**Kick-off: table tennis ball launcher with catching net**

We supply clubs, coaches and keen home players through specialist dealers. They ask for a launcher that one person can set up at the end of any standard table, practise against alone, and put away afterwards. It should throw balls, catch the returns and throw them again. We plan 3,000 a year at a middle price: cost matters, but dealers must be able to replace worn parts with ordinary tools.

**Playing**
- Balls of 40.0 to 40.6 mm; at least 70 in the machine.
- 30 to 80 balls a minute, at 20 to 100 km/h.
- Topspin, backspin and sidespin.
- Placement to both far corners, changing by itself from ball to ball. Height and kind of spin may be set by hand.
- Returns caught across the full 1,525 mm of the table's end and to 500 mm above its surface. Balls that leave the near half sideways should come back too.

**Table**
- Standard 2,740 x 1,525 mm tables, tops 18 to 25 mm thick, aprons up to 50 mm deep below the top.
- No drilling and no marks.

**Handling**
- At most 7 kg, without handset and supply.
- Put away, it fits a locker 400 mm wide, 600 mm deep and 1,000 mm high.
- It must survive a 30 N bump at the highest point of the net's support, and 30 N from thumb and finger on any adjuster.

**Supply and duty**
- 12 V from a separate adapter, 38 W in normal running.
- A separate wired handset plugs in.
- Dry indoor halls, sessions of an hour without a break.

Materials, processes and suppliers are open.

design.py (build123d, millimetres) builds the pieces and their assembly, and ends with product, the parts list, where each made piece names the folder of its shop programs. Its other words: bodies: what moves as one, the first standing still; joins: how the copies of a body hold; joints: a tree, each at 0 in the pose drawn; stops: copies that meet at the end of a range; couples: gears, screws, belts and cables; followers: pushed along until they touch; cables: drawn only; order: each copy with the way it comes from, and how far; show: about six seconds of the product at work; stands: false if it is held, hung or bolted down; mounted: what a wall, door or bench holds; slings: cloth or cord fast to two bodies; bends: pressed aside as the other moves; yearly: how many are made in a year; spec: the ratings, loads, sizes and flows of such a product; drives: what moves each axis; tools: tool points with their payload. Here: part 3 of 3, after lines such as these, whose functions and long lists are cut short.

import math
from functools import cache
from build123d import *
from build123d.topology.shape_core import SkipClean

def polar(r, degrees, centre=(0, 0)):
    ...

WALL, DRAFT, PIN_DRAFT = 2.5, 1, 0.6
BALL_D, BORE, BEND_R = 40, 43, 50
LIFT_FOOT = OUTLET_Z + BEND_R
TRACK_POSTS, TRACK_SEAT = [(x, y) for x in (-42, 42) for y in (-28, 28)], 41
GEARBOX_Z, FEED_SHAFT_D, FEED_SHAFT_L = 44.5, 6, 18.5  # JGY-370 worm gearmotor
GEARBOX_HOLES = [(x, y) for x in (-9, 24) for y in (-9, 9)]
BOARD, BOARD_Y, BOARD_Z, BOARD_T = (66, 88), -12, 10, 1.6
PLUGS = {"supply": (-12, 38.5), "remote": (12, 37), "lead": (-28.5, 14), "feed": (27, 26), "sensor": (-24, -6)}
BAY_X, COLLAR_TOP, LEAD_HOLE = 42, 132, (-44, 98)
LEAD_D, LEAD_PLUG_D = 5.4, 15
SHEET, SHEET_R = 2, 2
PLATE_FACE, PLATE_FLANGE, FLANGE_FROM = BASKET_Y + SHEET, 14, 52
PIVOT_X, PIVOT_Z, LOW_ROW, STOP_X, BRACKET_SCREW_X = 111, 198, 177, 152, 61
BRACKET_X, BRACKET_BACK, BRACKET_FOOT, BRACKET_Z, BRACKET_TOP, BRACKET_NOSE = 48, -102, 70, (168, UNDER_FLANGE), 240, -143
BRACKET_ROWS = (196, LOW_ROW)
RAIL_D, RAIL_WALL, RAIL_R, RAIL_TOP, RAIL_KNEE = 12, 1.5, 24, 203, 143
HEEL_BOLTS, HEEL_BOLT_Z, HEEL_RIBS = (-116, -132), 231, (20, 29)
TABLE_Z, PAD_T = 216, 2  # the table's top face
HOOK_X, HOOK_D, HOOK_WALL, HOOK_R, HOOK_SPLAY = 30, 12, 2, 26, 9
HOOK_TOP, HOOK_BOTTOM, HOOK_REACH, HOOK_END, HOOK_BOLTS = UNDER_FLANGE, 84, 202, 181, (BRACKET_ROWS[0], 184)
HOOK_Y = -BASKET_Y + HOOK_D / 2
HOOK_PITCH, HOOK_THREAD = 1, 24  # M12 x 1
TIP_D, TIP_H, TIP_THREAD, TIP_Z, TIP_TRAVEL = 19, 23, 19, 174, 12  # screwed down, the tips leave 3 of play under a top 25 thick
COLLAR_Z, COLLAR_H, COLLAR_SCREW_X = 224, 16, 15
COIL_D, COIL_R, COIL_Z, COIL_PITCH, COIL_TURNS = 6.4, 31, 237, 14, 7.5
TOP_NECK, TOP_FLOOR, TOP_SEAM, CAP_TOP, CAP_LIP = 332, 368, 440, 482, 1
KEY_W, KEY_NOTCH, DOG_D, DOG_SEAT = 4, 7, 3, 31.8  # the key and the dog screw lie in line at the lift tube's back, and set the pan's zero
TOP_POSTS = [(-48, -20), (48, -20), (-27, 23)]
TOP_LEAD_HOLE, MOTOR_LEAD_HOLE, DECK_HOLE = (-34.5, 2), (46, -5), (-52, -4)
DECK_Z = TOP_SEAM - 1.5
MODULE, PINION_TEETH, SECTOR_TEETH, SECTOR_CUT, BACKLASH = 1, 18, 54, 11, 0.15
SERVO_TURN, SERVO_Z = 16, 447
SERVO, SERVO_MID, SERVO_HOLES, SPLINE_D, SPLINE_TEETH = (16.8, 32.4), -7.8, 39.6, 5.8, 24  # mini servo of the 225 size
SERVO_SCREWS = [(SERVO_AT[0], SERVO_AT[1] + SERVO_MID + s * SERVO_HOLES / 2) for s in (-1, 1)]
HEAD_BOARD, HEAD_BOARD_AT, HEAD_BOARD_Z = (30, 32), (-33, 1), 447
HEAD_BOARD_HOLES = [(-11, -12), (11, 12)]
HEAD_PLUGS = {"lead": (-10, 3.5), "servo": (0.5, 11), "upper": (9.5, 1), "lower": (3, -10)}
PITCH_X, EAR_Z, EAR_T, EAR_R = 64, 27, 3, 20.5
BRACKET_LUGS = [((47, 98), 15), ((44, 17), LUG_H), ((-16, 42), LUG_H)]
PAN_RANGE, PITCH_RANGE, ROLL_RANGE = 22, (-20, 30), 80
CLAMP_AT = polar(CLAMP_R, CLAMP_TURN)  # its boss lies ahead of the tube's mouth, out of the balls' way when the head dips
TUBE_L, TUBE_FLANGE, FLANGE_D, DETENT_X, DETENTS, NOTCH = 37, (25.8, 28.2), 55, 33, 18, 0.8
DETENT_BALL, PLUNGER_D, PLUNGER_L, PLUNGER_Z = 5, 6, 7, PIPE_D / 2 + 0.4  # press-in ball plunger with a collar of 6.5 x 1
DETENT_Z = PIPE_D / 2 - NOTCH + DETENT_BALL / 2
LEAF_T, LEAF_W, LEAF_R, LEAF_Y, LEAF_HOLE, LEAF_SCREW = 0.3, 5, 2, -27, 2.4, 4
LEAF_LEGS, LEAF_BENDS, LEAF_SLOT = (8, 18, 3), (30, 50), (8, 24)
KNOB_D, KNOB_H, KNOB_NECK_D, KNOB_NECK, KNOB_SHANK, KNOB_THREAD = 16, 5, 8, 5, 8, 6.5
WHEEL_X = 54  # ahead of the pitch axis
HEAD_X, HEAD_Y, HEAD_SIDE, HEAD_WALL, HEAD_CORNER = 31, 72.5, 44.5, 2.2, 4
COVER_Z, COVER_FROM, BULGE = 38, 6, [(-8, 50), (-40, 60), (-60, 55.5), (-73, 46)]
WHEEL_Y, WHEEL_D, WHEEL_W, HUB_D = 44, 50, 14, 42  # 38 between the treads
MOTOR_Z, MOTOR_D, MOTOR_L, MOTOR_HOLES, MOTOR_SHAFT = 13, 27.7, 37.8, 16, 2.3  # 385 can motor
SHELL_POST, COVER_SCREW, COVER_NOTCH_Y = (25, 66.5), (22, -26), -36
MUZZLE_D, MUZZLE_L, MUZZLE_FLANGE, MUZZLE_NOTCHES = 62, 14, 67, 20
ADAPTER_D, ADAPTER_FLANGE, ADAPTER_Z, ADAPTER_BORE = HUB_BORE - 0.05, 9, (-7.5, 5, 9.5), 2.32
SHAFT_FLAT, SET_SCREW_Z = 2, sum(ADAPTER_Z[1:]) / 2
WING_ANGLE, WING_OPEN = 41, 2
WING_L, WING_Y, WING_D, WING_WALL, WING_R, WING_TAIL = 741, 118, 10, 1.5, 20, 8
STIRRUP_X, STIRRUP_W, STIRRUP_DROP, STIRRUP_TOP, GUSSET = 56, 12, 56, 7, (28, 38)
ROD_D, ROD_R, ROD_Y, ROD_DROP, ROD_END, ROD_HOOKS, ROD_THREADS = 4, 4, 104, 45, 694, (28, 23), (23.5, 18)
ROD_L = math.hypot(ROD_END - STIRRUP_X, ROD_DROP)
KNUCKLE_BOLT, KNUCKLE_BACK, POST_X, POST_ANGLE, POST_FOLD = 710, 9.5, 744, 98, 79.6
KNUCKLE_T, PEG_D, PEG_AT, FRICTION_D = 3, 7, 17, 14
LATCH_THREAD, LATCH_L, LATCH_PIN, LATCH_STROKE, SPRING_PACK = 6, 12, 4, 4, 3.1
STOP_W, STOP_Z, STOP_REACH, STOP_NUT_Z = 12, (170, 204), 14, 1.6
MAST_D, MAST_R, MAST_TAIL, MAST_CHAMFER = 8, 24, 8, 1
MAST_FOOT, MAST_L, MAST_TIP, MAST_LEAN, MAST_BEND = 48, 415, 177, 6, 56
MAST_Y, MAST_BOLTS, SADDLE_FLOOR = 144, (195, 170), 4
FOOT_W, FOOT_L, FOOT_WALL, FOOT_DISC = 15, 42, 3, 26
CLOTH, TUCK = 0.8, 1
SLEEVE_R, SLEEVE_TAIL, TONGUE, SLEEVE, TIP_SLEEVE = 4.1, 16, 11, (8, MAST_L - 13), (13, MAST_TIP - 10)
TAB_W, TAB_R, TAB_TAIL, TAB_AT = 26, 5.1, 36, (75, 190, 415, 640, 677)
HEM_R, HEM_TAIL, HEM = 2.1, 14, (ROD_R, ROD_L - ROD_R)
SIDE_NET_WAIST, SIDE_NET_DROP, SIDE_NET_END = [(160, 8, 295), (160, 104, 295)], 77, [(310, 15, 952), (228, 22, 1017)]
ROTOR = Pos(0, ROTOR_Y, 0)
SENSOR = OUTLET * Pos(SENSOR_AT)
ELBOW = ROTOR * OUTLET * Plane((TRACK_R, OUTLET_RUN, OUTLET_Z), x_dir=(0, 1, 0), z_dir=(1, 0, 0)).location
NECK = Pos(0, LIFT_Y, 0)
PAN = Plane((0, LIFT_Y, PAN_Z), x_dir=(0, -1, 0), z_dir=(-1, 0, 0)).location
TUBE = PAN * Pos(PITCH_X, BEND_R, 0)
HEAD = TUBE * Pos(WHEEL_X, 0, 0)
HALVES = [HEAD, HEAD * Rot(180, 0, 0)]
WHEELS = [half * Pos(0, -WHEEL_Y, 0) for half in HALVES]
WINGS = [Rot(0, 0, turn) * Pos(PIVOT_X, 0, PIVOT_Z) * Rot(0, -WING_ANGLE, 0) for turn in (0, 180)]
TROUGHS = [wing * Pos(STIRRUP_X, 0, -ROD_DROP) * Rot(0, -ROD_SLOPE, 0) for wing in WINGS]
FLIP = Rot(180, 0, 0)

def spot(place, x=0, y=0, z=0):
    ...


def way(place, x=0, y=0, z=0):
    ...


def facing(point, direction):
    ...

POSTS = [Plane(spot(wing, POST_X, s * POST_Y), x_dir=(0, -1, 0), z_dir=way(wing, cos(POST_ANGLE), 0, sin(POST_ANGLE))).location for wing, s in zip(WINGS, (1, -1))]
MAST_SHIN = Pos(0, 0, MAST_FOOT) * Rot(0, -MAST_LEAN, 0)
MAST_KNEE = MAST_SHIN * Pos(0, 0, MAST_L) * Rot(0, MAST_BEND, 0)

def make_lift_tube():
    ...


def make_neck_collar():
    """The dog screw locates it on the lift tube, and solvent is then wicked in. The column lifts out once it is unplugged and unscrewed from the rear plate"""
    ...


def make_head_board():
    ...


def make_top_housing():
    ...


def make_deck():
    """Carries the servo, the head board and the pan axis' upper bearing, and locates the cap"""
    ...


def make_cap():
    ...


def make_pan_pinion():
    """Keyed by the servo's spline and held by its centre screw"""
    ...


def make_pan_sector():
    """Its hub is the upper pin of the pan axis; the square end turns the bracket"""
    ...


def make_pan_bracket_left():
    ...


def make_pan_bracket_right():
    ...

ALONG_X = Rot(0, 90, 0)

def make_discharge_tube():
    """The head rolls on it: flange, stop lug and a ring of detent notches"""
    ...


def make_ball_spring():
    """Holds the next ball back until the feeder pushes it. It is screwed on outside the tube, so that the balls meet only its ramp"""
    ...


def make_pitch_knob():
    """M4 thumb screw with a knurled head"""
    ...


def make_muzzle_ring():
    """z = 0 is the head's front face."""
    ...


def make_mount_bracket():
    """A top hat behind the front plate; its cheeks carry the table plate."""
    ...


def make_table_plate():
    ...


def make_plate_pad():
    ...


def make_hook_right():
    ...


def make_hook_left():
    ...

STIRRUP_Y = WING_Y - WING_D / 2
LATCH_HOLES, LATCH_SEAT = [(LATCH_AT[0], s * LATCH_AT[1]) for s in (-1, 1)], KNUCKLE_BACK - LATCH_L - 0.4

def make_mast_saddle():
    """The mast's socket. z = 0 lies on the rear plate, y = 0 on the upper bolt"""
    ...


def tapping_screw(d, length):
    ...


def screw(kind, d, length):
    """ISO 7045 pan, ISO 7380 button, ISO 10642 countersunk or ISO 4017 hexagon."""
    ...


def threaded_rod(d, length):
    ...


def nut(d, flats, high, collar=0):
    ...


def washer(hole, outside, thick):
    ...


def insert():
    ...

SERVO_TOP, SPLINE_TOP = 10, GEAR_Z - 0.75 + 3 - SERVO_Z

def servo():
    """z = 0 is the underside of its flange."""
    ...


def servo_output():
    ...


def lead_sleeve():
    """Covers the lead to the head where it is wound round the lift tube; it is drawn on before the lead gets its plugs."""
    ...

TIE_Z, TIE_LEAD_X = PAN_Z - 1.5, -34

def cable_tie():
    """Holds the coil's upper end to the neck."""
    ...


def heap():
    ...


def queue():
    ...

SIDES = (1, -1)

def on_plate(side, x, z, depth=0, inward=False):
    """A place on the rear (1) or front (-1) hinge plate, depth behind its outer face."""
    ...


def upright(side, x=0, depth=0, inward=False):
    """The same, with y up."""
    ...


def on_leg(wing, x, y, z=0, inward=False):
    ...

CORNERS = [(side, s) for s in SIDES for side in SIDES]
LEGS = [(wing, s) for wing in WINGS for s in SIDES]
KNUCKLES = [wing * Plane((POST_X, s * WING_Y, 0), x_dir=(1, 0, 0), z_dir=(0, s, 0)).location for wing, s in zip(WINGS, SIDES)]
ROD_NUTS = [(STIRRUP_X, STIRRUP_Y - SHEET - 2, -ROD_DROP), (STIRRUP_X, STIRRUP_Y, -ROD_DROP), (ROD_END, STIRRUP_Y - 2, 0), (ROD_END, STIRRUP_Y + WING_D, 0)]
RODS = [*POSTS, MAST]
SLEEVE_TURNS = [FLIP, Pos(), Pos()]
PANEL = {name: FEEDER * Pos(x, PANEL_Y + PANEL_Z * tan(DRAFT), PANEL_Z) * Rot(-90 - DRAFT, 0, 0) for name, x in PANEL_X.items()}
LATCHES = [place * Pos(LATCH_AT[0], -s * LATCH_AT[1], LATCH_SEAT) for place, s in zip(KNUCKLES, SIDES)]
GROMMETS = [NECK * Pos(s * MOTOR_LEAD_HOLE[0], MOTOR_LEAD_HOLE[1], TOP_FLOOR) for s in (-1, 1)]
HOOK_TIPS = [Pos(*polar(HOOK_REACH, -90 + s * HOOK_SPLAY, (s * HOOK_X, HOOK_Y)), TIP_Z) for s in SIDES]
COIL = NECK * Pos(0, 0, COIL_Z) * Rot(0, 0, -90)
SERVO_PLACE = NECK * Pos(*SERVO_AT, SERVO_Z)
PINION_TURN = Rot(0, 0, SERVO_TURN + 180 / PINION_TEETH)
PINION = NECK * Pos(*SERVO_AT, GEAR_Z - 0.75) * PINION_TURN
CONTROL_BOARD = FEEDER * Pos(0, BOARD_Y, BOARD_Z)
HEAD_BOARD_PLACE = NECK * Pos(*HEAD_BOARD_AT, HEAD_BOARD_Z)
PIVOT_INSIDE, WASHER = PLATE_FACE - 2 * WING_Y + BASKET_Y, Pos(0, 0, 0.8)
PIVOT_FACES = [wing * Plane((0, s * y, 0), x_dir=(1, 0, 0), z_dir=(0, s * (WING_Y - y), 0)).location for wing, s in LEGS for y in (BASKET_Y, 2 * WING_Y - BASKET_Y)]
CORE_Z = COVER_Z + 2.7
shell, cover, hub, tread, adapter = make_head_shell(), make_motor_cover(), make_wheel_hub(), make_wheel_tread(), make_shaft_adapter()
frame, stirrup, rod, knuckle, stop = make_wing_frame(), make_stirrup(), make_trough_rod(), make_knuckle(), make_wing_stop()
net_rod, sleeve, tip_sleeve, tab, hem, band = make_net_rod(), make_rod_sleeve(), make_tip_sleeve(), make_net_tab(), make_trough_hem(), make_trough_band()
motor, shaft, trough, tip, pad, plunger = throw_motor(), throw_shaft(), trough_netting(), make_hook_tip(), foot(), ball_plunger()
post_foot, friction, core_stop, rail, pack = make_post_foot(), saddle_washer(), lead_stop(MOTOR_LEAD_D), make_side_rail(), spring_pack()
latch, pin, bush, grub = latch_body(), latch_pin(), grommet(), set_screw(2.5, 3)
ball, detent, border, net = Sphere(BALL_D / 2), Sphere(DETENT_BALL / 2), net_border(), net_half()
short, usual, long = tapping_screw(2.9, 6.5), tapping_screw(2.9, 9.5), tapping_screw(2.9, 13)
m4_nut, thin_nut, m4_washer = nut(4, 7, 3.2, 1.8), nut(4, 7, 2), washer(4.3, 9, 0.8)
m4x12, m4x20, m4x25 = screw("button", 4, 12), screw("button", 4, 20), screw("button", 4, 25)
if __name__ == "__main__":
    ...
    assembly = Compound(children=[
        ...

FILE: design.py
        *[on_plate(side, s * STOP_X, PIVOT_Z) * screw("button", 3, 6) for side, s in CORNERS],  # Stop bolt
        *[upright(side, s * STOP_X, SHEET, True) * Pos(0, PIVOT_Z, STOP_NUT_Z) * nut(3, 5.5, 2.4) for side, s in CORNERS],  # Stop nut
        make_mount_bracket(),  # Mount bracket-1
        *[Pos(0, SHEET / 2, 0) * Rot(0, 0, turn) * rail for turn in (0, 180)],  # Side rail
        *[on_plate(-1, s * BRACKET_SCREW_X, z) * m4x25 for s in SIDES for z in BRACKET_ROWS],  # Bracket bolt
        *[on_plate(-1, s * BRACKET_SCREW_X, z, 2 * SHEET + RAIL_D, True) * m4_nut for s in SIDES for z in BRACKET_ROWS],  # Bracket nut
        *[on_plate(1, s * BRACKET_SCREW_X, z) * m4x20 for s in SIDES for z in BRACKET_ROWS],  # Rail bolt
        *[on_plate(1, s * BRACKET_SCREW_X, z, SHEET + RAIL_D, True) * m4_nut for s in SIDES for z in BRACKET_ROWS],  # Rail nut
        make_table_plate(),  # Table plate-1
        Pos(0, 0, TABLE_Z) * make_plate_pad(),  # Plate pad-1
        *[facing((BRACKET_X + 7, y, HEEL_BOLT_Z), (1, 0, 0)) * threaded_rod(4, 120) for y in HEEL_BOLTS],  # Heel bolt
        *[facing((s * BRACKET_X, y, HEEL_BOLT_Z), (s, 0, 0)) * m4_nut for s in SIDES for y in HEEL_BOLTS],  # Heel nut
        Pos(HOOK_X, HOOK_Y) * make_hook_right(),  # Hook right-1
        Pos(-HOOK_X, HOOK_Y) * make_hook_left(),  # Hook left-1
        *[on_plate(-1, s * HOOK_X, HOOK_BOLTS[0]) * m4x20 for s in SIDES],  # Hook bolt
        *[on_plate(-1, s * HOOK_X, HOOK_BOLTS[0], SHEET + HOOK_D, True) * m4_nut for s in SIDES],  # Hook nut
        *[on_plate(-1, s * HOOK_X, HOOK_BOLTS[1]) * m4x25 for s in SIDES],  # Bay bolt
        *[place * tip for place in HOOK_TIPS],  # Hook tip
        *[place * Pos(0, 0, TIP_H) * FLIP * pad for place in HOOK_TIPS],  # Tip pad
        NECK * Pos(0, 0, LIFT_FOOT) * make_lift_tube(),  # Lift tube-1
        NECK * Pos(0, 0, COLLAR_Z) * make_neck_collar(),  # Neck collar-1
        *[on_plate(1, s * COLLAR_SCREW_X, COLLAR_Z) * long for s in SIDES],  # Collar screw
        NECK * facing((0, DOG_SEAT, COLLAR_Z), (0, 1, 0)) * usual,  # Dog screw-1
        COIL * lead_sleeve(),  # Lead sleeve-1
        NECK * make_top_housing(),  # Top housing-1
        NECK * Pos(0, 0, TIE_Z) * cable_tie(),  # Cable tie-1
        *[place * bush for place in GROMMETS],  # Grommet
        *[place * Pos(0, 0, WALL + 1.5) * core_stop for place in GROMMETS],  # Motor lead stop
        *[half * Plane((3 - HEAD_X, COVER_NOTCH_Y, CORE_Z), x_dir=(0, 1, 0), z_dir=(1, 0, 0)).location * core_stop for half in HALVES],  # Motor lead stop
        NECK * make_deck(),  # Deck-1
        NECK * make_cap(),  # Cap-1
        *[NECK * Pos(*p, DECK_Z - WALL) * FLIP * long for p in TOP_POSTS],  # Cap screw
        SERVO_PLACE * servo(),  # Pan servo-1
        SERVO_PLACE * PINION_TURN * servo_output(),  # Pan servo output-1
        *[NECK * Pos(*p, SERVO_Z + 2.4) * tapping_screw(2.2, 9.5) for p in SERVO_SCREWS],  # Servo screw
        PINION * make_pan_pinion(),  # Pan pinion-1
        PINION * Pos(0, 0, 5) * screw("pan", 2.5, 6),  # Pinion screw-1
        NECK * make_pan_sector(),  # Pan sector-1
        HEAD_BOARD_PLACE * make_head_board(),  # Head board-1
        *[HEAD_BOARD_PLACE * Pos(*p, BOARD_T) * usual for p in HEAD_BOARD_HOLES],  # Board screw
        PAN * make_pan_bracket_left(),  # Pan bracket left-1
        PAN * make_pan_bracket_right(),  # Pan bracket right-1
        *[PAN * Pos(*p, -WALL) * FLIP * usual for p, _ in BRACKET_LUGS],  # Pan bracket screw
        TUBE * make_discharge_tube(),  # Discharge tube-1
        TUBE * Pos(0, LEAF_Y) * make_ball_spring(),  # Ball spring-1
        TUBE * facing((LEAF_SCREW, LEAF_Y - LEAF_T, 0), (0, -1, 0)) * tapping_screw(2.2, 4.5),  # Spring screw-1
        TUBE * Pos(*CLAMP_AT, -EAR_Z) * FLIP * insert(),  # Clamp insert-1
        TUBE * Pos(*CLAMP_AT, -EAR_Z - EAR_T) * FLIP * make_pitch_knob(),  # Pitch knob-1
        *[TUBE * turn * Pos(0, 0, EAR_Z + EAR_T + 0.1) * m4_washer for turn in (Pos(), FLIP)],  # Trunnion washer
        *[TUBE * turn * Pos(0, 0, EAR_Z + EAR_T + 0.9) * short for turn in (Pos(), FLIP)],  # Trunnion screw
        *[half * shell for half in HALVES],  # Head shell
        *[half * Pos(s * SHELL_POST[0], -SHELL_POST[1], 4) * long for half in HALVES for s in SIDES],  # Shell screw
        *[half * cover for half in HALVES],  # Motor cover
        *[half * Pos(s * COVER_SCREW[0], COVER_SCREW[1], COVER_Z + WALL) * usual for half in HALVES for s in SIDES],  # Cover screw
        HEAD * Pos(HEAD_X, 0, 0) * ALONG_X * make_muzzle_ring(),  # Muzzle ring-1
        *[half * Pos(DETENT_X - WHEEL_X, 0, DETENT_Z) * detent for half in HALVES],  # Detent ball
        *[half * Pos(DETENT_X - WHEEL_X, 0, PLUNGER_Z) * plunger for half in HALVES],  # Detent plunger
        *[wheel * Pos(0, 0, MOTOR_Z) * motor for wheel in WHEELS],  # Throw motor
        *[wheel * Pos(0, 0, MOTOR_Z) * shaft for wheel in WHEELS],  # Throw motor shaft
        *[wheel * Pos(s * MOTOR_HOLES / 2, 0, MOTOR_Z - 2) * FLIP * screw("pan", 2.5, 5) for wheel in WHEELS for s in SIDES],  # Motor screw
        *[wheel * adapter for wheel in WHEELS],  # Shaft adapter
        *[wheel * Pos(SHAFT_FLAT - MOTOR_SHAFT / 2 + 3, 0, SET_SCREW_Z) * ALONG_X * grub for wheel in WHEELS],  # Set screw
        *[wheel * hub for wheel in WHEELS],  # Wheel hub
        *[wheel * tread for wheel in WHEELS],  # Wheel tread
        *[wheel * Pos(0, 0, ADAPTER_Z[0] - 0.1) * FLIP * washer(3.2, 9, 0.8) for wheel in WHEELS],  # Wheel washer
        *[wheel * Pos(0, 0, ADAPTER_Z[0] - 0.9) * FLIP * screw("pan", 3, 5) for wheel in WHEELS],  # Wheel screw
        *[wing * turn * frame for wing, turn in zip(WINGS, (Pos(), FLIP))],  # Wing frame
        *[on_plate(side, s * PIVOT_X, PIVOT_Z) * screw("button", 5, 35) for side, s in CORNERS],  # Pivot bolt
        *[place * friction for place in PIVOT_FACES],  # Friction washer
        *[on_plate(side, s * PIVOT_X, PIVOT_Z, PIVOT_INSIDE, True) * washer(5.3, 15, 1.2) for side, s in CORNERS],  # Pivot washer
        *[on_plate(side, s * PIVOT_X, PIVOT_Z, PIVOT_INSIDE + 1.2, True) * pack for side, s in CORNERS],  # Pivot spring
        *[on_plate(side, s * PIVOT_X, PIVOT_Z, PIVOT_INSIDE + 1.2 + SPRING_PACK, True) * nut(5, 8, 4.7, 1.5) for side, s in CORNERS],  # Pivot nut
        *[wing * Pos(STIRRUP_X, 0, 0) * stirrup for wing in WINGS],  # Stirrup
        *[on_leg(wing, STIRRUP_X, s * (WING_Y + WING_D / 2)) * m4x20 for wing, s in LEGS],  # Stirrup bolt
        *[on_leg(wing, STIRRUP_X, s * (STIRRUP_Y - SHEET), inward=True) * m4_nut for wing, s in LEGS],  # Stirrup nut

        *[place * turn * Pos(0, ROD_Y) * rod for place in TROUGHS for turn in (Pos(), FLIP)],  # Trough rod
        *[on_leg(wing, x, s * y, z) * thin_nut for wing, s in LEGS for x, y, z in ROD_NUTS],  # Rod nut
        *[place * Plane((sum(HEM) / 2, s * ROD_Y, 0), x_dir=(0, 0, 1), z_dir=(s, 0, 0)).location * hem for place in TROUGHS for s in SIDES],  # Trough hem
        *[place * Pos(0, 0, HEM_R + 1.5 * CLOTH) * trough for place in TROUGHS],  # Trough netting
        *[place * Pos(HEM[0], 0, HEM_R + 2 * CLOTH) * band for place in TROUGHS],  # Trough band
        *[place * knuckle for place in KNUCKLES],  # Knuckle
        *[place * Pos(KNUCKLE_BOLT - POST_X, 0, KNUCKLE_BACK - 0.12) * screw("countersunk", 4, 20) for place in KNUCKLES],  # Knuckle bolt
        *[place * Pos(KNUCKLE_BOLT - POST_X, 0, -WING_D / 2) * FLIP * m4_nut for place in KNUCKLES],  # Knuckle nut
        *[place * Pos(0, 0, KNUCKLE_BACK - KNUCKLE_T) * FLIP * screw("hexagon", 4, 25) for place in KNUCKLES],  # Post bolt
        *[place * Plane((FOOT_W / 2, 0, 0), x_dir=(0, -1, 0), z_dir=(-1, 0, 0)).location * post_foot for place in POSTS],  # Post foot
        *[place * Pos(0, 0, KNUCKLE_BACK + FOOT_W) * m4_washer for place in KNUCKLES],  # Post washer
        *[place * Pos(0, 0, KNUCKLE_BACK + FOOT_W) * WASHER * m4_nut for place in KNUCKLES],  # Post nut
        *[place * latch for place in LATCHES],  # Post latch
        *[place * pin for place in LATCHES],  # Latch pin
        *[place * net_rod for place in RODS],  # Net rod
        upright(1) * Pos(0, MAST_BOLTS[0]) * make_mast_saddle(),  # Mast saddle-1
        on_plate(1, 0, MAST_BOLTS[0], PLATE_FACE - MAST_Y - FOOT_W / 2) * screw("button", 4, 30),  # Mast bolt-1
        on_plate(1, 0, MAST_BOLTS[1], -SADDLE_FLOOR) * m4x12,  # Saddle bolt-1
        *[on_plate(1, 0, z, SHEET, True) * m4_nut for z in MAST_BOLTS],  # Mast nut
        *[place * MAST_SHIN * Pos(0, 0, sum(SLEEVE) / 2) * turn * sleeve for place, turn in zip(RODS, SLEEVE_TURNS)],  # Rod sleeve
        *[place * MAST_KNEE * Pos(0, 0, sum(TIP_SLEEVE) / 2) * turn * tip_sleeve for place, turn in zip(RODS, SLEEVE_TURNS)],  # Tip sleeve
        *[wing * Plane((x, s * WING_Y, 0), x_dir=(0, s, 0), z_dir=(s, 0, 0)).location * tab for wing, s in zip(WINGS, SIDES) for x in TAB_AT],  # Net tab
        border,  # Net border right-1
        border.mirror(Plane.YZ),  # Net border left-1
        net,  # Netting right-1
        net.mirror(Plane.YZ),  # Netting left-1
        *[Pos(p) * ball for p in queue() + heap()],  # Ball
    ])


# ---------------------------------------------------------------- Product
def each(name, *numbers):
    return [f"{name}-{k}" for k in numbers]


def every(name, count):
    return each(name, *range(1, count + 1))


def made(material, finish, *names, **more):
    return {name: {"folder": name.lower().replace(" ", "_"), "material": material, "finish": finish, **more} for name in names}


def standard(size, *names):
    return {name: {"bought": size} for name in names}


def thread(male, d, pitch, start, end):
    return {"male": male, "d": d, "pitch": pitch, "from": list(start), "to": list(end)}


def put(copies, direction=None, travel=40, **more):
    copies = [copies] if isinstance(copies, str) else copies
    return {"put": copies, **({"from": list(direction), "travel": travel} if direction is not None else {}), **more}


def group(name, *steps):
    return {"group": name, "steps": list(steps)}


UP, DOWN, LEFT, RIGHT, AHEAD, BEHIND = (0, 0, 1), (0, 0, -1), (-1, 0, 0), (1, 0, 0), (0, -1, 0), (0, 1, 0)
HANDS, WHEEL_NAMES = ("right", "left"), ("lower", "upper")
BLACK, COATED = "black plastic", "black paint"
THROW_MOTOR = "DC motor 385, 12 V 14 W, 15000 rpm, shaft with a flat"
FEED_MOTOR = "DC geared motor JGY-370 with worm gear 200:1, 12 V 5 W, 30 rpm, 0.7 N m"
PAN_SERVO = "mini servo 225 size, metal gears, 5 V 4 W, 0.38 N m"
PLUNGER = "press-in spring ball plunger 6 x 7, ball 5, 6 to 12 N"
LATCH = "spring index plunger M6 with pull ring, pin 4, stroke 4"
PANEL_THREAD = thread(True, 12, 1, (0, 0, 0), (0, 0, -8))
NETTING = {"material": "fabric", "finish": "black fabric"}

HOOK_THREADS = [thread(True, HOOK_D, HOOK_PITCH, (*end, HOOK_END), (*end, HOOK_END - HOOK_THREAD)) for end in (polar(HOOK_REACH, -90 + s * HOOK_SPLAY) for s in SIDES)]
pieces = {
    **made("ABS", BLACK, "Basket", "Feeder housing", "Feed track", "Lower elbow right", "Lower elbow left", "Lift tube", "Neck collar", "Top housing", "Deck", "Cap",
           "Discharge tube", "Head shell", "Motor cover", "Muzzle ring", "Table plate"),
    **made("ABS", "grey plastic", "Wheel hub"),
    **made("PA6-GF30", BLACK, "Pan bracket left", "Pan bracket right", "Wing stop", "Post foot", "Mast saddle"),
    **made("PA6-GF30", BLACK, "Knuckle", threads=[thread(False, LATCH_THREAD, 1, (*p, LATCH_SEAT), (*p, KNUCKLE_BACK)) for p in LATCH_HOLES]),
    **made("PA6", "white plastic", "Pan pinion"),
    **made("acetal (POM)", "white plastic", "Feed rotor", "Pan sector"),
    **made("rubber NR", "black rubber", "Wheel tread", "Plate pad"),
    **made("fabric", "black fabric", "Rod sleeve", "Tip sleeve", "Net tab", "Trough hem", "Trough band"),
    **made("mild steel S235", COATED, "Front plate", "Rear plate", "Mount bracket", "Stirrup"),
    **made("steel C45", COATED, "Net rod"),
    **made("structural steel S355", COATED, "Wing frame", "Side rail"),
    **made("structural steel S355", COATED, "Hook right", threads=HOOK_THREADS[:1]),
    **made("structural steel S355", COATED, "Hook left", threads=HOOK_THREADS[1:]),
    **made("mild steel S235", "blackened steel", "Trough rod",
           threads=[thread(True, ROD_D, 0.7, (x, y, 0), (x, y - length, 0)) for x, y, length in zip((0, ROD_L), ROD_HOOKS, ROD_THREADS)]),
    **made("stainless steel 304", "stainless steel", "Stirrer", flexible=True),
    **made("stainless spring steel 301", "stainless steel", "Ball spring", flexible=True),
    **made("brass C360", "brass", "Shaft adapter"),
    **made("brass C360", "brass", "Pitch knob", threads=[thread(True, 4, 0.7, (0, 0, -KNOB_SHANK), (0, 0, KNOB_THREAD - KNOB_SHANK))]),
    **made("aluminium 6061-T6", COATED, "Hook tip", threads=[thread(False, HOOK_D, HOOK_PITCH, (0, 0, 0), (0, 0, TIP_THREAD))]),
    **made("FR4", "green", "Control board", "Head board"),
    **standard("TAPPING 2.9x9.5", "Feeder screw", "Track screw", "Elbow screw", "Pan bracket screw", "Cover screw", "Board screw", "Dog screw", "Sensor screw"),
    **standard("TAPPING 2.9x13", "Collar screw", "Cap screw", "Shell screw"),
    **standard("TAPPING 2.9x6.5", "Trunnion screw"),
    **standard("TAPPING 3.5x13", "Stop screw"),
    **standard("TAPPING 2.2x9.5", "Servo screw"),
    **standard("TAPPING 2.2x4.5", "Spring screw"),
    **standard("ISO4026 M2.5x3", "Set screw"),
    **standard("ISO10642 M3x10", "Feed motor screw"),
    **standard("ISO7045 M3x8", "Rotor screw"),
    **standard("ISO7045 M3x5", "Wheel screw"),
    **standard("ISO7045 M2.5x5", "Motor screw"),
    **standard("ISO7045 M2.5x6", "Pinion screw"),
    **standard("ISO7380 M3x6", "Stop bolt"),
    **standard("ISO7380 M4x12", "Plate bolt", "Saddle bolt"),
    **standard("ISO7380 M4x20", "Hook bolt", "Stirrup bolt", "Rail bolt"),
    **standard("ISO7380 M4x25", "Bay bolt", "Bracket bolt"),
    **standard("ISO7380 M4x30", "Mast bolt"),
    **standard("ROD M4x120", "Heel bolt"),
    **standard("ISO7380 M5x35", "Pivot bolt"),
    **standard("ISO10642 M4x20", "Knuckle bolt"),
    **standard("ISO4017 M4x25", "Post bolt"),
    **standard("ISO4032 M3", "Stop nut"),
    **standard("ISO10511 M4", "Frame nut", "Bracket nut", "Rail nut", "Heel nut", "Hook nut", "Stirrup nut", "Knuckle nut", "Post nut", "Mast nut"),
    **standard("ISO4035 M4", "Rod nut"),
    **standard("ISO7040 M5", "Pivot nut"),
    **standard("ISO7089 M4", "Trunnion washer", "Post washer", "Frame washer"),
    **standard("INSERT M4x6", "Clamp insert"),
    **standard("SWITCH rocker", "Power switch"),
    **standard("JACK 5.5x2.1", "Power socket"),
    "Tip pad": {"bought": "self-adhesive rubber bumper 18 x 3", "material": "rubber", "finish": "white plastic"},
    "End buffer": {"bought": "self-adhesive rubber strip 20 x 6, cut 30 long", "material": "rubber", "finish": "black rubber"},
    "Power socket nut": {"bought": "panel nut M8 x 1", "material": "brass", "finish": "nickel", "threads": [thread(False, 8, 1, (0, 0, 0), (0, 0, 2))]},
    "Remote socket": {"bought": "panel socket GX12, 5 pins, for the remote control's lead", "material": "zinc", "finish": "nickel", "grams": 6, "threads": [PANEL_THREAD]},
    "Lead socket": {"bought": "panel socket GX12, 7 pins, 3 A each", "material": "zinc", "finish": "nickel", "grams": 6,
                    "threads": [PANEL_THREAD, thread(True, 12, 1, (0, 0, 1.5), (0, 0, 6.5))]},
    "Lead plug": {"bought": "cable plug GX12 with clamp, 7 pins, 3 A each", "material": "zinc", "finish": "nickel", "grams": 9, "threads": [thread(False, 12, 1, (0, 0, 2), (0, 0, 6.5))]},
    **{name: {"bought": "panel nut M12 x 1", "material": "brass", "finish": "nickel", "threads": [thread(False, 12, 1, (0, 0, 0), (0, 0, 2.5))]}
       for name in ("Remote socket nut", "Lead socket nut")},
    "Ball sensor": {"bought": "reflective infrared sensor, 5 V 0.1 W, range 5 mm, with lead", "material": "PC", "finish": BLACK, "grams": 2},
    "Grommet": {"bought": "split rubber grommet for a 10 hole, bore 3.2", "material": "rubber", "finish": "black rubber"},
    "Detent plunger": {"bought": PLUNGER, "material": "stainless steel 304", "finish": "stainless steel"},
    "Detent ball": {"bought": PLUNGER, "material": "stainless steel 420", "finish": "stainless steel"},
    "Post latch": {"bought": LATCH, "material": "steel", "finish": "zinc steel", "threads": [thread(True, LATCH_THREAD, 1, (0, 0, 0), (0, 0, LATCH_L))]},
    "Latch pin": {"bought": LATCH, "material": "stainless steel 420", "finish": "stainless steel"},
    "Pivot spring": {"bought": "disc spring pack, four DIN 2093 15 x 5.2 x 0.7, each 1.25 high, 1600 N at 0.8 of travel", "material": "spring steel", "finish": "blackened steel"},
    "Friction washer": {"bought": "nylon saddle washer for 10 mm tube, 5.3 x 14 x 5", "material": "PA6", "finish": BLACK},
    "Pivot washer": {"bought": "large washer ISO 7093, 5.3 x 15 x 1.2", "material": "steel", "finish": "zinc steel"},
    "Wheel washer": {"bought": "large washer ISO 7093, 3.2 x 9 x 0.8", "material": "steel", "finish": "zinc steel"},
    "Lead sleeve": {"bought": "soft PVC sleeving 5.6 x 0.4", "material": "PVC", "finish": "white plastic", "flexible": True},
    "Cable tie": {"bought": "cable tie 3.6 x 250", "material": "PA6", "finish": "white plastic"},
    "Motor lead stop": {"bought": "cable tie 2.5 x 100, tail cut off", "material": "PA6", "finish": BLACK},
    "Throw motor": {"bought": THROW_MOTOR, "material": "steel", "finish": "zinc steel", "grams": 72,
                    "threads": [thread(False, 2.5, 0.45, (s * MOTOR_HOLES / 2, 0, 0), (s * MOTOR_HOLES / 2, 0, 4.5)) for s in SIDES]},
    "Throw motor shaft": {"bought": THROW_MOTOR, "material": "steel", "finish": "steel", "grams": 1.7},
    "Feed motor": {"bought": FEED_MOTOR, "material": "steel", "finish": "zinc steel", "grams": 158, "threads": [thread(False, 3, 0.5, (*p, 0), (*p, -6)) for p in GEARBOX_HOLES]},
    "Feed motor shaft": {"bought": FEED_MOTOR, "material": "steel", "finish": "steel", "grams": 7, "threads": [thread(False, 3, 0.5, (0, 0, FEED_SHAFT_L), (0, 0, FEED_SHAFT_L - 8))]},
    "Pan servo": {"bought": PAN_SERVO, "material": "PA6", "finish": BLACK, "grams": 28},
    "Pan servo output": {"bought": PAN_SERVO, "material": "brass", "finish": "brass", "grams": 3, "threads": [thread(False, 2.5, 0.45, (0, 0, SPLINE_TOP), (0, 0, SPLINE_TOP - 6))]},
    "Trough netting": {"bought": "fine knitted polyester netting from the roll, cut to size", "grams": 25, **NETTING},
    **{f"Netting {hand}": {"bought": "knitted polyester netting from the roll, cut to size", "grams": 160, **NETTING} for hand in HANDS},
    **{f"Net border {hand}": {"bought": "polyester mesh binding from the roll, cut to length", "grams": 11, **NETTING} for hand in HANDS},
    "Ball": {"bought": "table tennis ball 40+", "material": "ABS", "finish": "#ffb41e plastic", "grams": 2.7, "prop": True},
}

bodies = {
    "frame": ["Basket-1"],
    "rotor": ["Feed motor shaft-1", "Feed rotor-1", "Rotor screw-1", "Stirrer-1"],
    "pinion": ["Pan servo output-1", "Pan pinion-1", "Pinion screw-1"],
    "bracket": ["Pan bracket left-1", "Pan bracket right-1", "Pan sector-1", *every("Pan bracket screw", 3), *each("Ball", 2, 3)],  # the balls lie loose in the bend
    "tube": ["Discharge tube-1", "Ball spring-1", "Spring screw-1", "Ball-1", "Clamp insert-1", "Pitch knob-1", *every("Trunnion washer", 2), *every("Trunnion screw", 2)],
    "head": ["Muzzle ring-1", *every("Head shell", 2), *every("Motor cover", 2), *every("Throw motor", 2), *every("Detent plunger", 2),
             *every("Shell screw", 4), *every("Cover screw", 4), *every("Motor screw", 4), *each("Motor lead stop", 3, 4)],
}
joins = [["Stirrer-1", "Feed rotor-1", "press"], ["Discharge tube-1", "Clamp insert-1", "overmould"],
         ["Lift tube-1", "Top housing-1", "glue"], ["Lift tube-1", "Neck collar-1", "glue"],
         ["Plate pad-1", "Table plate-1", "glue"], ["Power switch-1", "Feeder housing-1", "snap"],
         ["Cable tie-1", "Top housing-1", "tie"], *([f"Rod sleeve-{k}", f"Tip sleeve-{k}", "sew"] for k in (1, 2, 3))]
joints = [
    {"name": "feed", "type": "hinge", "on": "frame", "moves": "rotor", "at": spot(ROTOR, z=GEARBOX_Z), "axis": UP},
    {"name": "pan", "type": "hinge", "on": "frame", "moves": "bracket", "at": spot(PAN), "axis": UP, "range": [-PAN_RANGE, PAN_RANGE]},
    {"name": "servo", "type": "hinge", "on": "frame", "moves": "pinion", "at": spot(SERVO_PLACE, z=SERVO_TOP), "axis": UP},
    {"name": "pitch", "type": "hinge", "on": "bracket", "moves": "tube", "at": spot(TUBE), "axis": LEFT, "range": PITCH_RANGE, "holds_by": ["Pitch knob-1", "Pan bracket right-1"]},
    {"name": "roll", "type": "hinge", "on": "tube", "moves": "head", "at": spot(HEAD, -HEAD_X), "axis": AHEAD, "range": [-ROLL_RANGE, ROLL_RANGE], "holds_by": ["Detent ball-1", "Discharge tube-1"]},
]
stops = [{"joint": "pitch", "at": end, "between": ["Pitch knob-1", "Pan bracket right-1"]} for end in PITCH_RANGE]
stops += [{"joint": "roll", "at": s * ROLL_RANGE, "between": ["Discharge tube-1", f"Head shell-{k}"]} for k, s in zip((2, 1), SIDES)]
drives = [{"joint": "feed", "by": ["Feed motor-1", "Feed motor shaft-1"], "rated": 0.7, "peak": 0.9, "speed": 180},
          {"joint": "pan", "by": ["Pan servo-1", "Pan servo output-1"], "rated": 0.35, "peak": 1.0, "speed": 140}]
followers, slings = [], []
for k, (name, wheel, half) in enumerate(zip(WHEEL_NAMES, WHEELS, HALVES), 1):
    detent_at = half * Pos(DETENT_X - WHEEL_X, 0, 0)
    bodies[f"{name} wheel"] = [f"{piece}-{k}" for piece in ("Throw motor shaft", "Shaft adapter", "Set screw", "Wheel hub", "Wheel tread", "Wheel washer", "Wheel screw")]
    bodies[f"detent {k}"] = [f"Detent ball-{k}"]
    # Wheel, motor and set screws go in with a cyanoacrylate locker that ABS bears; it has no join of its own
    joins += [[f"Detent plunger-{k}", f"Head shell-{k}", "press"], [f"Wheel tread-{k}", f"Wheel hub-{k}", "glue"]]
    joints += [{"name": f"{name} wheel", "type": "hinge", "on": "head", "moves": f"{name} wheel", "at": spot(wheel, z=MOTOR_Z), "axis": way(wheel, z=-1)},
               {"name": f"detent {k}", "type": "slide", "on": "head", "moves": f"detent {k}", "at": spot(detent_at, z=DETENT_Z), "axis": way(half, z=1), "range": [0, 1]}]
    followers += [{"joint": f"detent {k}", "between": [f"Detent ball-{k}", "Discharge tube-1"], "toward": -1}]
    drives += [{"joint": f"{name} wheel", "by": [f"Throw motor-{k}", f"Throw motor shaft-{k}"], "rated": 0.006, "peak": 0.011, "speed": 90000}]  # at 1.2 A, and at the driver's limit of 2 A
for k, (hand, s, wing, place) in enumerate(zip(HANDS, SIDES, WINGS, KNUCKLES), 1):
    pair, tabs, border, net = (2 * k - 1, 2 * k), each("Net tab", *range(5 * k - 4, 5 * k + 1)), f"Net border {hand}-1", f"Netting {hand}-1"
    bodies[f"{hand} wing"] = [*(f"{piece}-{k}" for piece in ("Wing frame", "Stirrup", "Trough netting", "Trough band", "Knuckle", "Knuckle bolt", "Knuckle nut",
                                                             "Post bolt", "Post washer", "Post nut", "Post latch")),
                              *each("Friction washer", *range(4 * k - 3, 4 * k + 1)), *each("Rod nut", *range(8 * k - 7, 8 * k + 1)),
                              *(copy for piece in ("Stirrup bolt", "Stirrup nut", "Trough rod", "Trough hem") for copy in each(piece, *pair)), *tabs, border]
    bodies[f"{hand} post"] = [f"Post foot-{k}", f"Net rod-{k}", f"Rod sleeve-{k}", f"Tip sleeve-{k}", net]
    bodies[f"{hand} latch"] = [f"Latch pin-{k}"]
    joins += [[f"Tip pad-{k}", f"Hook tip-{k}", "glue"], [f"End buffer-{k}", "Front plate-1", "glue"], [f"Trough band-{k}", f"Trough netting-{k}", "sew"],
              [net, border, "sew"], *([cloth, f"{piece}-{n}", "sew"] for piece in ("Rod sleeve", "Tip sleeve") for cloth, n in ((border, k), (net, k), (net, 3))),
              *([f"Trough netting-{k}", hem, "sew"] for hem in each("Trough hem", *pair)), *([border, tab, "sew"] for tab in tabs)]
    # Disc springs keep 1600 N on each wing pivot: 5.7 N m of friction on a wing, and 5.1 after 0.1 of creep or wear, against 4.2 of weight when it is half folded.
    # A post stands locked between peg and latch, and stays so while its wing goes from open to half folded. To pack the net, pull the ring, fold the post, then stand the wing upright.
    joints += [{"name": f"{hand} wing", "type": "hinge", "on": "frame", "moves": f"{hand} wing", "at": spot(wing, y=WING_Y), "axis": way(wing, y=1), "range": [WING_ANGLE - 90, WING_ANGLE - WING_OPEN],
                "after": {f"{hand} latch": LATCH_STROKE, f"{hand} post": POST_FOLD}, "holds_by": [f"Friction washer-{6 * k - 5}", "Rear plate-1"]},
               {"name": f"{hand} post", "type": "hinge", "on": f"{hand} wing", "moves": f"{hand} post", "at": spot(place, z=KNUCKLE_BACK), "axis": way(wing, y=-1), "range": [0, POST_FOLD],
                "after": {f"{hand} latch": LATCH_STROKE}, "holds_by": [f"Latch pin-{k}", f"Post foot-{k}"]},
               {"name": f"{hand} latch", "type": "slide", "on": f"{hand} wing", "moves": f"{hand} latch", "at": spot(LATCHES[k - 1]), "axis": AHEAD, "range": [0, LATCH_STROKE]}]
    bodies[f"{hand} tip"] = [f"Hook tip-{k}", f"Tip pad-{k}"]
    joints += [{"name": f"{hand} tip", "type": "screw", "on": "frame", "moves": f"{hand} tip", "at": spot(HOOK_TIPS[k - 1]), "axis": UP, "pitch": HOOK_PITCH,
                "range": [360 * mm / HOOK_PITCH for mm in (-TIP_TRAVEL, HOOK_END - TIP_Z + 1)], "comes_out": True}]
    stops += [{"joint": f"{hand} latch", "at": end, "between": [f"Latch pin-{k}", f"Post latch-{k}"]} for end in (0, LATCH_STROKE)]
    stops += [{"joint": f"{hand} wing", "at": WING_ANGLE - WING_OPEN, "between": [f"Wing frame-{k}", f"Wing stop-{2 * k}"]},
              {"joint": f"{hand} wing", "at": WING_ANGLE - 90, "between": [f"Wing frame-{k}", "Rear plate-1"]},
              {"joint": f"{hand} post", "at": 0, "between": [f"Post foot-{k}", f"Knuckle-{k}"]},
              {"joint": f"{hand} post", "at": POST_FOLD, "between": [f"Tip sleeve-{k}", f"Wing frame-{k}"]}]
    # The netting hangs between wing, post and mast; it is listed with the post
    slings += [[border, f"{hand} wing", f"{hand} post"], [net, f"{hand} post", "frame"], [net, f"{hand} wing", "frame"]]


def head_half(k):
    inward, outward = way(HALVES[k - 1], z=-1), way(HALVES[k - 1], z=1)
    return [group(f"wheel {k}", put(f"Wheel hub-{k}"), put(f"Wheel tread-{k}", inward, 20)),
            group(f"motor {k}", put([f"Throw motor-{k}", f"Throw motor shaft-{k}"]), put(f"Shaft adapter-{k}", inward, 20), put(f"Set screw-{k}", way(HALVES[k - 1], x=1), 10)),
            group(f"half {k}", put(f"Head shell-{k}"), put([f"Detent plunger-{k}", f"Detent ball-{k}"], inward), put(f"@motor {k}", outward, 50),
                  put(each("Motor screw", 2 * k - 1, 2 * k), inward, 30),
                  put(f"@wheel {k}", inward, 25), put(f"Wheel washer-{k}", inward, 10), put(f"Wheel screw-{k}", inward, 15), put(f"Motor lead stop-{k + 2}", in_place="tied"))]


def wing_steps(k):
    wing, trough, pair = WINGS[k - 1], TROUGHS[k - 1], (2 * k - 1, 2 * k)
    steps = [put(f"Wing frame-{k}"), put(f"Stirrup-{k}", way(wing, z=-1), 20)]
    for n, s in zip(pair, SIDES):
        out, back = way(wing, y=s), way(wing, y=-s)
        steps += [put(f"Stirrup bolt-{n}", out, 20), put(f"Stirrup nut-{n}", back, 10), put(f"@rod {n}", back, 30), put(each("Rod nut", 4 * n - 2, 4 * n), out, 25),
                  put(f"Friction washer-{2 * n - 1}", out, 10), put(f"Friction washer-{2 * n}", back, 10)]
    steps += [put(f"Trough netting-{k}", way(trough, z=1), 10), put(f"Trough band-{k}", way(trough, z=1), 10), put(f"@knuckle {k}", BEHIND, 40),
              put(f"Knuckle bolt-{k}", BEHIND, 25), put(f"Knuckle nut-{k}", AHEAD, 10)]
    knuckle = group(f"knuckle {k}", put(f"Knuckle-{k}"), put(f"Post bolt-{k}", AHEAD, 60), put([f"Post latch-{k}", f"Latch pin-{k}"], AHEAD, 20))
    rods = [group(f"rod {n}", put(f"Trough rod-{n}"), put(f"Trough hem-{n}", along=f"Trough rod-{n}"), put(each("Rod nut", 4 * n - 3, 4 * n - 1), way(wing, y=s), 30)) for n, s in zip(pair, SIDES)]
    return [*rods, knuckle, group(f"wing {k}", *steps), put(f"@wing {k}", way(wing, x=1), 80),
            *[step for n, side in zip(pair, SIDES) for step in (put(f"Pivot bolt-{n}", (0, side, 0), 40), *(put(f"Pivot {piece}-{n}", (0, -side, 0), 14) for piece in ("washer", "spring", "nut")))]]


def ball_steps():
    bends = [spot(ELBOW, *polar(BEND_R, a, (0, BEND_R))) for a in range(-90, 1, 10)] + [spot(PAN, *polar(BEND_R, a, (BEND_R, 0))) for a in range(180, 80, -10)]
    first, *others = queue()
    ways = [[first, spot(TUBE, TUBE_L - 10), spot(HEAD, 80)], *([ball, *(p for p in bends if p.Z > ball.Z + 0.1), spot(HEAD, 80)] for ball in others)]
    primed = [[q - p for p, q in zip(points, points[1:])] for points in ways]
    tipped = [[(0, 0, 290 - z), (0, -260 - y, 0)] for x, y, z in heap()]
    steps = [put(f"Ball-{k}", path=path) for k, path in enumerate(primed + tipped, 1)]
    return steps[len(primed) - 1::-1] + steps[len(primed):]


def washer_and_nut(numbers, *how):
    return [put(each(name, *numbers), *how) for name in ("Frame washer", "Frame nut")]


OUT, PANEL_OUT = way(ELBOW, z=1), way(PANEL["lead"], z=1)
order = [
    put("Basket-1"),
    group("elbow", put("Lower elbow left-1"), put("Lower elbow right-1", OUT), put(every("Elbow screw", 2), OUT, 20)),
    group("track", put("Feed track-1"), put(["Feed motor-1", "Feed motor shaft-1"], DOWN), put(every("Feed motor screw", 4), UP, 60), put("Feed rotor-1", UP, 60), put("Rotor screw-1", UP),
          put("Stirrer-1", UP, 20), put("@elbow", way(ELBOW, x=1), 30), put("Elbow screw-3", DOWN, 20), put("Ball sensor-1", DOWN, 20), put("Sensor screw-1", DOWN, 20)),
    group("feeder", put("Feeder housing-1"), put("Control board-1", UP, 100), put(every("Board screw", 4), UP, 100),
          put(["Power switch-1", "Power socket-1", "Remote socket-1", "Lead socket-1"], PANEL_OUT, 25),
          put(["Power socket nut-1", "Remote socket nut-1", "Lead socket nut-1"], -PANEL_OUT, 15),
          put("@track", UP, 80), put(every("Track screw", 4), DOWN, 50)),
    put("@feeder", DOWN, 60), put(every("Feeder screw", 4), DOWN, 20),
    put(every("Side rail", 2), UP, 70), put("Rear plate-1", BEHIND), put(each("Plate bolt", 1, 3), BEHIND, 15), *washer_and_nut((1, 3), AHEAD, 10),
    put(every("Rail bolt", 4), BEHIND, 25), put(every("Rail nut", 4), AHEAD, 10),
    put(["Hook right-1", "Hook left-1"], AHEAD), put("Mount bracket-1", UP, 50), put("Front plate-1", AHEAD, 30), put(each("Plate bolt", 2, 4), AHEAD, 15),
    *washer_and_nut((2, 4), BEHIND, 10), *washer_and_nut((5, 6), UP, 60), put(every("Bay bolt", 2), AHEAD, 30), put(every("Hook nut", 2), path=[(0, 2, 0), (0, 0, 50)]), put(every("Hook bolt", 2), AHEAD, 25),
    put(every("Bracket bolt", 4), AHEAD, 30), put(every("Bracket nut", 4), BEHIND, 15), put(every("End buffer", 2), AHEAD, 10),
    group("table plate", put("Table plate-1"), put("Plate pad-1", DOWN, 10)), put("@table plate", UP),
    put(every("Heel bolt", 2), RIGHT, 125), put(each("Heel nut", 1, 2), RIGHT, 10), put(each("Heel nut", 3, 4), LEFT, 20),
    put(every("Hook tip", 2), UP, 15), put(every("Tip pad", 2), UP, 10),
    put(every("Wing stop", 4), UP), put(each("Stop nut", 1, 3), AHEAD, 10), put(each("Stop nut", 2, 4), BEHIND, 10),
    *[put(each(name, k, k + 2), side, 15) for name in ("Stop screw", "Stop bolt") for k, side in ((1, BEHIND), (2, AHEAD))],
    *[group(f"net rod {k}", put(f"Net rod-{k}"), put(f"Rod sleeve-{k}", along=f"Net rod-{k}"), put(f"Tip sleeve-{k}", along=f"Net rod-{k}"), put(socket, way(place, z=-1), 55))
      for k, (socket, place) in enumerate(zip([*every("Post foot", 2), "Mast saddle-1"], RODS), 1)],
    put("@net rod 3", BEHIND), put(["Mast bolt-1", "Saddle bolt-1"], BEHIND, 35), put(every("Mast nut", 2), path=[(0, -12, 0), (0, 0, 90)]),
    group("column", put("Lift tube-1"), put("Neck collar-1", DOWN, 120), put("Dog screw-1", BEHIND, 15)), put("@column", UP, 120), put(every("Collar screw", 2), BEHIND, 15),
    *head_half(1), *head_half(2),
    group("tube", put("Clamp insert-1"), put("Discharge tube-1", LEFT, 10),
          put("Ball spring-1", path=[way(TUBE, *polar(-20, LEAF_BENDS[0])), (0, 0, -15)]), put("Spring screw-1", DOWN, 10)),
    group("head", put("@half 1"), put("@tube", RIGHT, 60), put("Muzzle ring-1", RIGHT, 60), put("@half 2", RIGHT, 60),
          *[step for k, side in ((1, LEFT), (2, RIGHT)) for step in (put(each("Shell screw", 2 * k - 1, 2 * k), side, 50), put(f"Motor cover-{k}", side, 25), put(each("Cover screw", 2 * k - 1, 2 * k), side, 30))],
          put("Pan bracket left-1", LEFT), put("Pan bracket right-1", RIGHT), put(every("Pan bracket screw", 3), RIGHT, 25),
          put("Trunnion washer-1", LEFT, 10), put("Trunnion screw-1", LEFT, 10), put("Trunnion washer-2", RIGHT, 10), put("Trunnion screw-2", RIGHT, 10), put("Pitch knob-1", RIGHT, 15)),
    group("deck", put("Deck-1"), put(["Pan servo-1", "Pan servo output-1"], UP), put(every("Servo screw", 2), UP, 15), put("Head board-1", UP, 15), put(each("Board screw", 5, 6), UP, 15)),
    group("top", put("Top housing-1"), put("@head", UP, 100), put(every("Grommet", 2), DOWN, 10), put(every("Motor lead stop", 2), in_place="tied"),
          put("@deck", UP), put("Pan sector-1", UP), put("Pan pinion-1", UP, 15), put("Pinion screw-1", UP, 15), put("Cap-1", UP, 45), put(every("Cap screw", 3), DOWN, 80)),
    put("@top", UP, 25), put("Lead sleeve-1", in_place="wound"), put("Cable tie-1", in_place="tied"), put("Lead plug-1", PANEL_OUT, 15),
    *wing_steps(1), *wing_steps(2),
    put("@net rod 1", BEHIND, 25), put("@net rod 2", BEHIND, 25), put(every("Post washer", 2), BEHIND, 15), put(every("Post nut", 2), BEHIND, 15),
    # Tabs, sleeves, borders and netting are sewn into one net beforehand, which is drawn over the rods
    put(every("Net tab", 10), in_place="tied"), *[put(f"{name} {hand}-1", in_place="tied") for name in ("Net border", "Netting") for hand in HANDS],
    *ball_steps(),
]


def cable(d, finish, *points):
    return {"d": d, "finish": finish, "through": [[body, list(at), list(Vector(heading).normalized())] for body, at, heading in points]}


def fixed(place, *points):
    return [("frame", spot(place, *at), heading) for at, heading in points]


def motor_core(k, s):
    """One of the two cores from the head board to a throw motor. Its loop behind the head is slack through all of pan, pitch and roll"""
    half, (x, y), e = HALVES[k - 1], MOTOR_LEAD_HOLE, 0.8 * s
    plug = [("frame", spot(HEAD_BOARD_PLACE, *HEAD_PLUGS[WHEEL_NAMES[k - 1]], PLUG_TOP) + Vector(e, 0, 0), UP)]
    if k == 1:
        route = fixed(NECK, ((e - 31, -21.5, 452), DOWN), ((e - 32, -21.5, 438), DOWN), ((e - 40, -12, 405), (-0.3, 0.3, -1)), ((e - x, y, TOP_FLOOR + 8), DOWN), ((e - x, y, TOP_FLOOR - 3), DOWN),
                      ((e - 46, -24, 348), AHEAD), ((e - 46, -40, 390), UP), ((e - 48, -52, 424), AHEAD), ((e - 45, -64, 395), DOWN))
    else:
        route = fixed(NECK, ((e - 17, 17, 467), (0.5, 1, 0)), ((e - 5, 27, 448), DOWN), ((e - 4, 28, 430), (0.2, 0, -1)), ((e + 31, 19, 402), (1, -1, -1)), ((e + x, y, TOP_FLOOR + 8), DOWN),
                      ((e + x, y, TOP_FLOOR - 3), DOWN), ((e + 50, -25, 346), (0.3, -1, 0)), ((e + 54, -42, 410), UP), ((e + 50, -51, 480), AHEAD), ((e + 44, -61, 462), DOWN))
    inside = [((-HEAD_X - 9, COVER_NOTCH_Y + e, CORE_Z), (1, 0, 0)), ((-HEAD_X + 6, COVER_NOTCH_Y + e, CORE_Z), (1, 0, 0)),
              ((-18, COVER_NOTCH_Y + e, MOTOR_Z + MOTOR_L - 1), (0.5, 0, 1)), ((10 * s - 0.5, 1 - WHEEL_Y, MOTOR_Z + MOTOR_L + 2.5), (1, -1, 0))]
    return cable(CORE_D, "black plastic", *plug, *route, *[("head", spot(half, *at), way(half, *heading)) for at, heading in inside])


def plug(name, shift=0):
    return "frame", spot(CONTROL_BOARD, *PLUGS[name], PLUG_TOP) + Vector(shift, 0, 0), UP


def terminal(name, x, depth):
    return "frame", spot(PANEL[name], x, 0, -depth), BEHIND


def feed_core(s):
    """It is 200 long, and lies round the gearbox, so that it is plugged in before the track goes into the housing"""
    z = 31 + s
    return [plug("feed", 1.25 * s), *fixed(ROTOR, ((16, 24, z - 2), LEFT), ((-14, 23, z), (-1, -0.4, 0)), ((-21, 0, z), AHEAD), ((-12, -24, z), (1, -0.5, 0)), ((20, -24, z), (1, 0.1, 0)),
                                           ((45, -17, z - 5), (1, 0.1, -0.2)), ((65.5, -13, z - 6), (0.4, 1, 0.1)), ((66.5, 8.5 * s - 1, 27.5), (0, 0.5, 1)), ((63.5, 8.5 * s, GEARBOX_Z - 11.5), LEFT))]


def side_net_loop(hand, s):
    """Elastic cord at a side net's end; it lies over the post's tip"""
    (top, low), r, crown = SIDE_NET_END, 10, 125
    bight = POSTS[0] * MAST_KNEE * Pos(*polar(MAST_D / 2 + 1.5 - r, crown), MAST_TIP - 5)
    points = [(low, (-0.2, 0.4, 1)), *[(spot(bight, *polar(r, a)), way(bight, *polar(1, a - 90))) for a in range(crown + 90, crown - 91, -45)], (top, (0.6, -0.2, -1))]
    return cable(3, "black rubber", *[(f"{hand} post", (s * x, y, z), (s * u, v, w)) for (x, y, z), (u, v, w) in points])


CORE_D, PLUG_TOP = 1.4, BOARD_T + 7
WINDING = [("frame", spot(COIL, *polar(COIL_R, a), COIL_PITCH * a / 360), way(COIL, *polar(COIL_R, a + 90), COIL_PITCH / math.tau)) for a in range(0, int(360 * COIL_TURNS) + 1, 45)]
LEAD_END = fixed(NECK, ((*DECK_HOLE, HEAD_BOARD_Z + 6), UP))
# Supply: a 12 V 5 A adapter feeds the socket; the rocker switch, which stops all drives, and a self-resetting fuse that holds 4 A lie in its plus core.
# 12 V rail, 3.3 A running and 5 A at most: a bridge for each throw motor (1.2 A, which its shunt limits to 2 A; the processor stops a wheel that stays at the limit for a second),
# and one for the feed motor (0.4 A, limited to 0.53; the processor reverses it when it stalls).
# 5 V rail, 1 A, from a step-down regulator on the control board: processor, remote control (five cores), ball sensor (three cores) and pan servo.
# The seven-core lead carries two cores for each throw motor, 5 V, ground and the servo's pulse, so that no 3 A contact has more than 2 A. It unplugs at the feeder's back.
# The ball sensor gives a pulse for each ball that is pushed into the queue, which times pan and wheels; the servo has its potentiometer; no axis has a brake.
cables = [
    cable(CORE_D, "red plastic", ("frame", spot(PANEL["supply"], -2, 0, -13), AHEAD), terminal("switch", 3.5, 17)),
    cable(CORE_D, "red plastic", plug("supply", -2), terminal("switch", -3.5, 17)),
    cable(CORE_D, "black plastic", plug("supply", 2), *fixed(Pos(), ((2, 27, 30), (1, 0.2, 0))), terminal("supply", 2, 13)),
    cable(3, "grey plastic", plug("remote"), terminal("remote", 0, 12)),
    cable(3.5, "grey plastic", plug("lead"), *fixed(Pos(), ((-29.5, 14, 30), BEHIND)), terminal("lead", 0, 12)),
    *[cable(CORE_D, finish, *feed_core(s)) for s, finish in zip(SIDES, ("red plastic", "black plastic"))],
    cable(2.4, "grey plastic", ("frame", spot(ROTOR * SENSOR, z=TRACK_SEAT - WALL), DOWN),
          *fixed(ROTOR, ((12, 31, 34), (-1, 0.2, 0)), ((-16, 30, 38), (-1, -0.3, 0)), ((-38, 15, 40), (-1, -0.7, 0)), ((-57, 0, 36), AHEAD), ((-42, -14, 33), (1, 0.1, 0))),
          (*plug("sensor")[:2], DOWN)),
    cable(LEAD_D, "black plastic", ("frame", spot(PANEL["lead"], z=27), PANEL_OUT), ("frame", spot(PANEL["lead"], z=33), PANEL_OUT),
          *fixed(Pos(), ((-36, 110, 47), UP), ((*LEAD_HOLE, 105), UP), ((*LEAD_HOLE, 195), UP)),
          *fixed(NECK, ((-29, -14, COIL_Z - 7), (0.5, -1, 0.45))), *WINDING,
          *fixed(NECK, ((*polar(COIL_R + 1, 140), 347), (-0.55, -0.75, 0.4)), ((TIE_LEAD_X, 0, TIE_Z + 1), (-0.1, 0, 1)), ((*TOP_LEAD_HOLE, TOP_FLOOR + 3), (0, 0.2, 1)),
                 ((-44, 5, 400), (-0.4, 0, 1)), ((*DECK_HOLE, 432), UP)), *LEAD_END),
    cable(3.5, "grey plastic", *LEAD_END, ("frame", spot(HEAD_BOARD_PLACE, -15.5, -1, 19), (1, 0.6, 0)), ("frame", spot(HEAD_BOARD_PLACE, *HEAD_PLUGS["lead"], PLUG_TOP), DOWN)),
    *[cable(1.1, finish, ("frame", spot(SERVO_PLACE, e, SERVO_MID + SERVO[1] / 2, -17), BEHIND), *fixed(NECK, ((18, 27 + e, 428), LEFT), ((3, 28 + e, 441), (-0.3, 0, 1)), ((-18, 23 + e, 470), (-1, -0.6, 0.2))),
            ("frame", spot(HEAD_BOARD_PLACE, *HEAD_PLUGS["servo"], PLUG_TOP) - Vector(2 * e, 0, 0), DOWN)) for e, finish in ((-1.2, "black plastic"), (0, "red plastic"), (1.2, "white plastic"))],
    *[motor_core(k, s) for k in (1, 2) for s in SIDES],
    *[side_net_loop(hand, s) for hand, s in zip(HANDS, SIDES)],
]

product = {
    "name": "Table tennis serving robot with recycling net",
    "yearly": 3000,
    "pieces": pieces, "bodies": bodies, "joins": joins, "joints": joints, "stops": stops, "drives": drives, "followers": followers, "slings": slings, "cables": cables, "order": order,
    "couples": [{"follows": "servo", "drive": "pan", "ratio": -SECTOR_TEETH / PINION_TEETH, "between": ["Pan pinion-1", "Pan sector-1"]}],
    "bends": [["Ball spring-1", "Ball-1"]],
    "tools": [{"on": "Muzzle ring-1", "at": spot(HEAD, HEAD_X + MUZZLE_L), "payload_kg": 0.003}],
    "stands": False, "mounted": ["Plate pad-1", "Tip pad-1", "Tip pad-2"],
    "show": [
        {"move": {"right wing": WING_ANGLE - WING_OPEN, "left wing": WING_ANGLE - WING_OPEN}, "seconds": 1.2},
        {"move": {"pitch": 15, "roll": 40}, "seconds": 0.8},
        {"move": {"pan": PAN_RANGE, "feed": 120, "upper wheel": 2160, "lower wheel": 1440}, "seconds": 0.7, "steady": True},
        {"move": {"pan": -PAN_RANGE, "feed": 240, "upper wheel": 4320, "lower wheel": 2880}, "seconds": 0.7, "steady": True},
        {"move": {"pitch": -15, "roll": -60}, "seconds": 0.8},
        {"move": {"pan": PAN_RANGE, "feed": 360, "upper wheel": 5760, "lower wheel": 5040}, "seconds": 0.7, "steady": True},
        {"move": {"pan": 0, "pitch": 0, "roll": 0}, "seconds": 0.6},
        {"move": {"right wing": 0, "left wing": 0}, "seconds": 1},
    ],
    "spec": {"grams": 6220, "volts": 12, "watts": 38,
             "loads": [{"on": "Pitch knob-1", "newtons": 30}, {"on": "Net rod-3", "newtons": 30}]},  # a thumb and finger; a knock
}
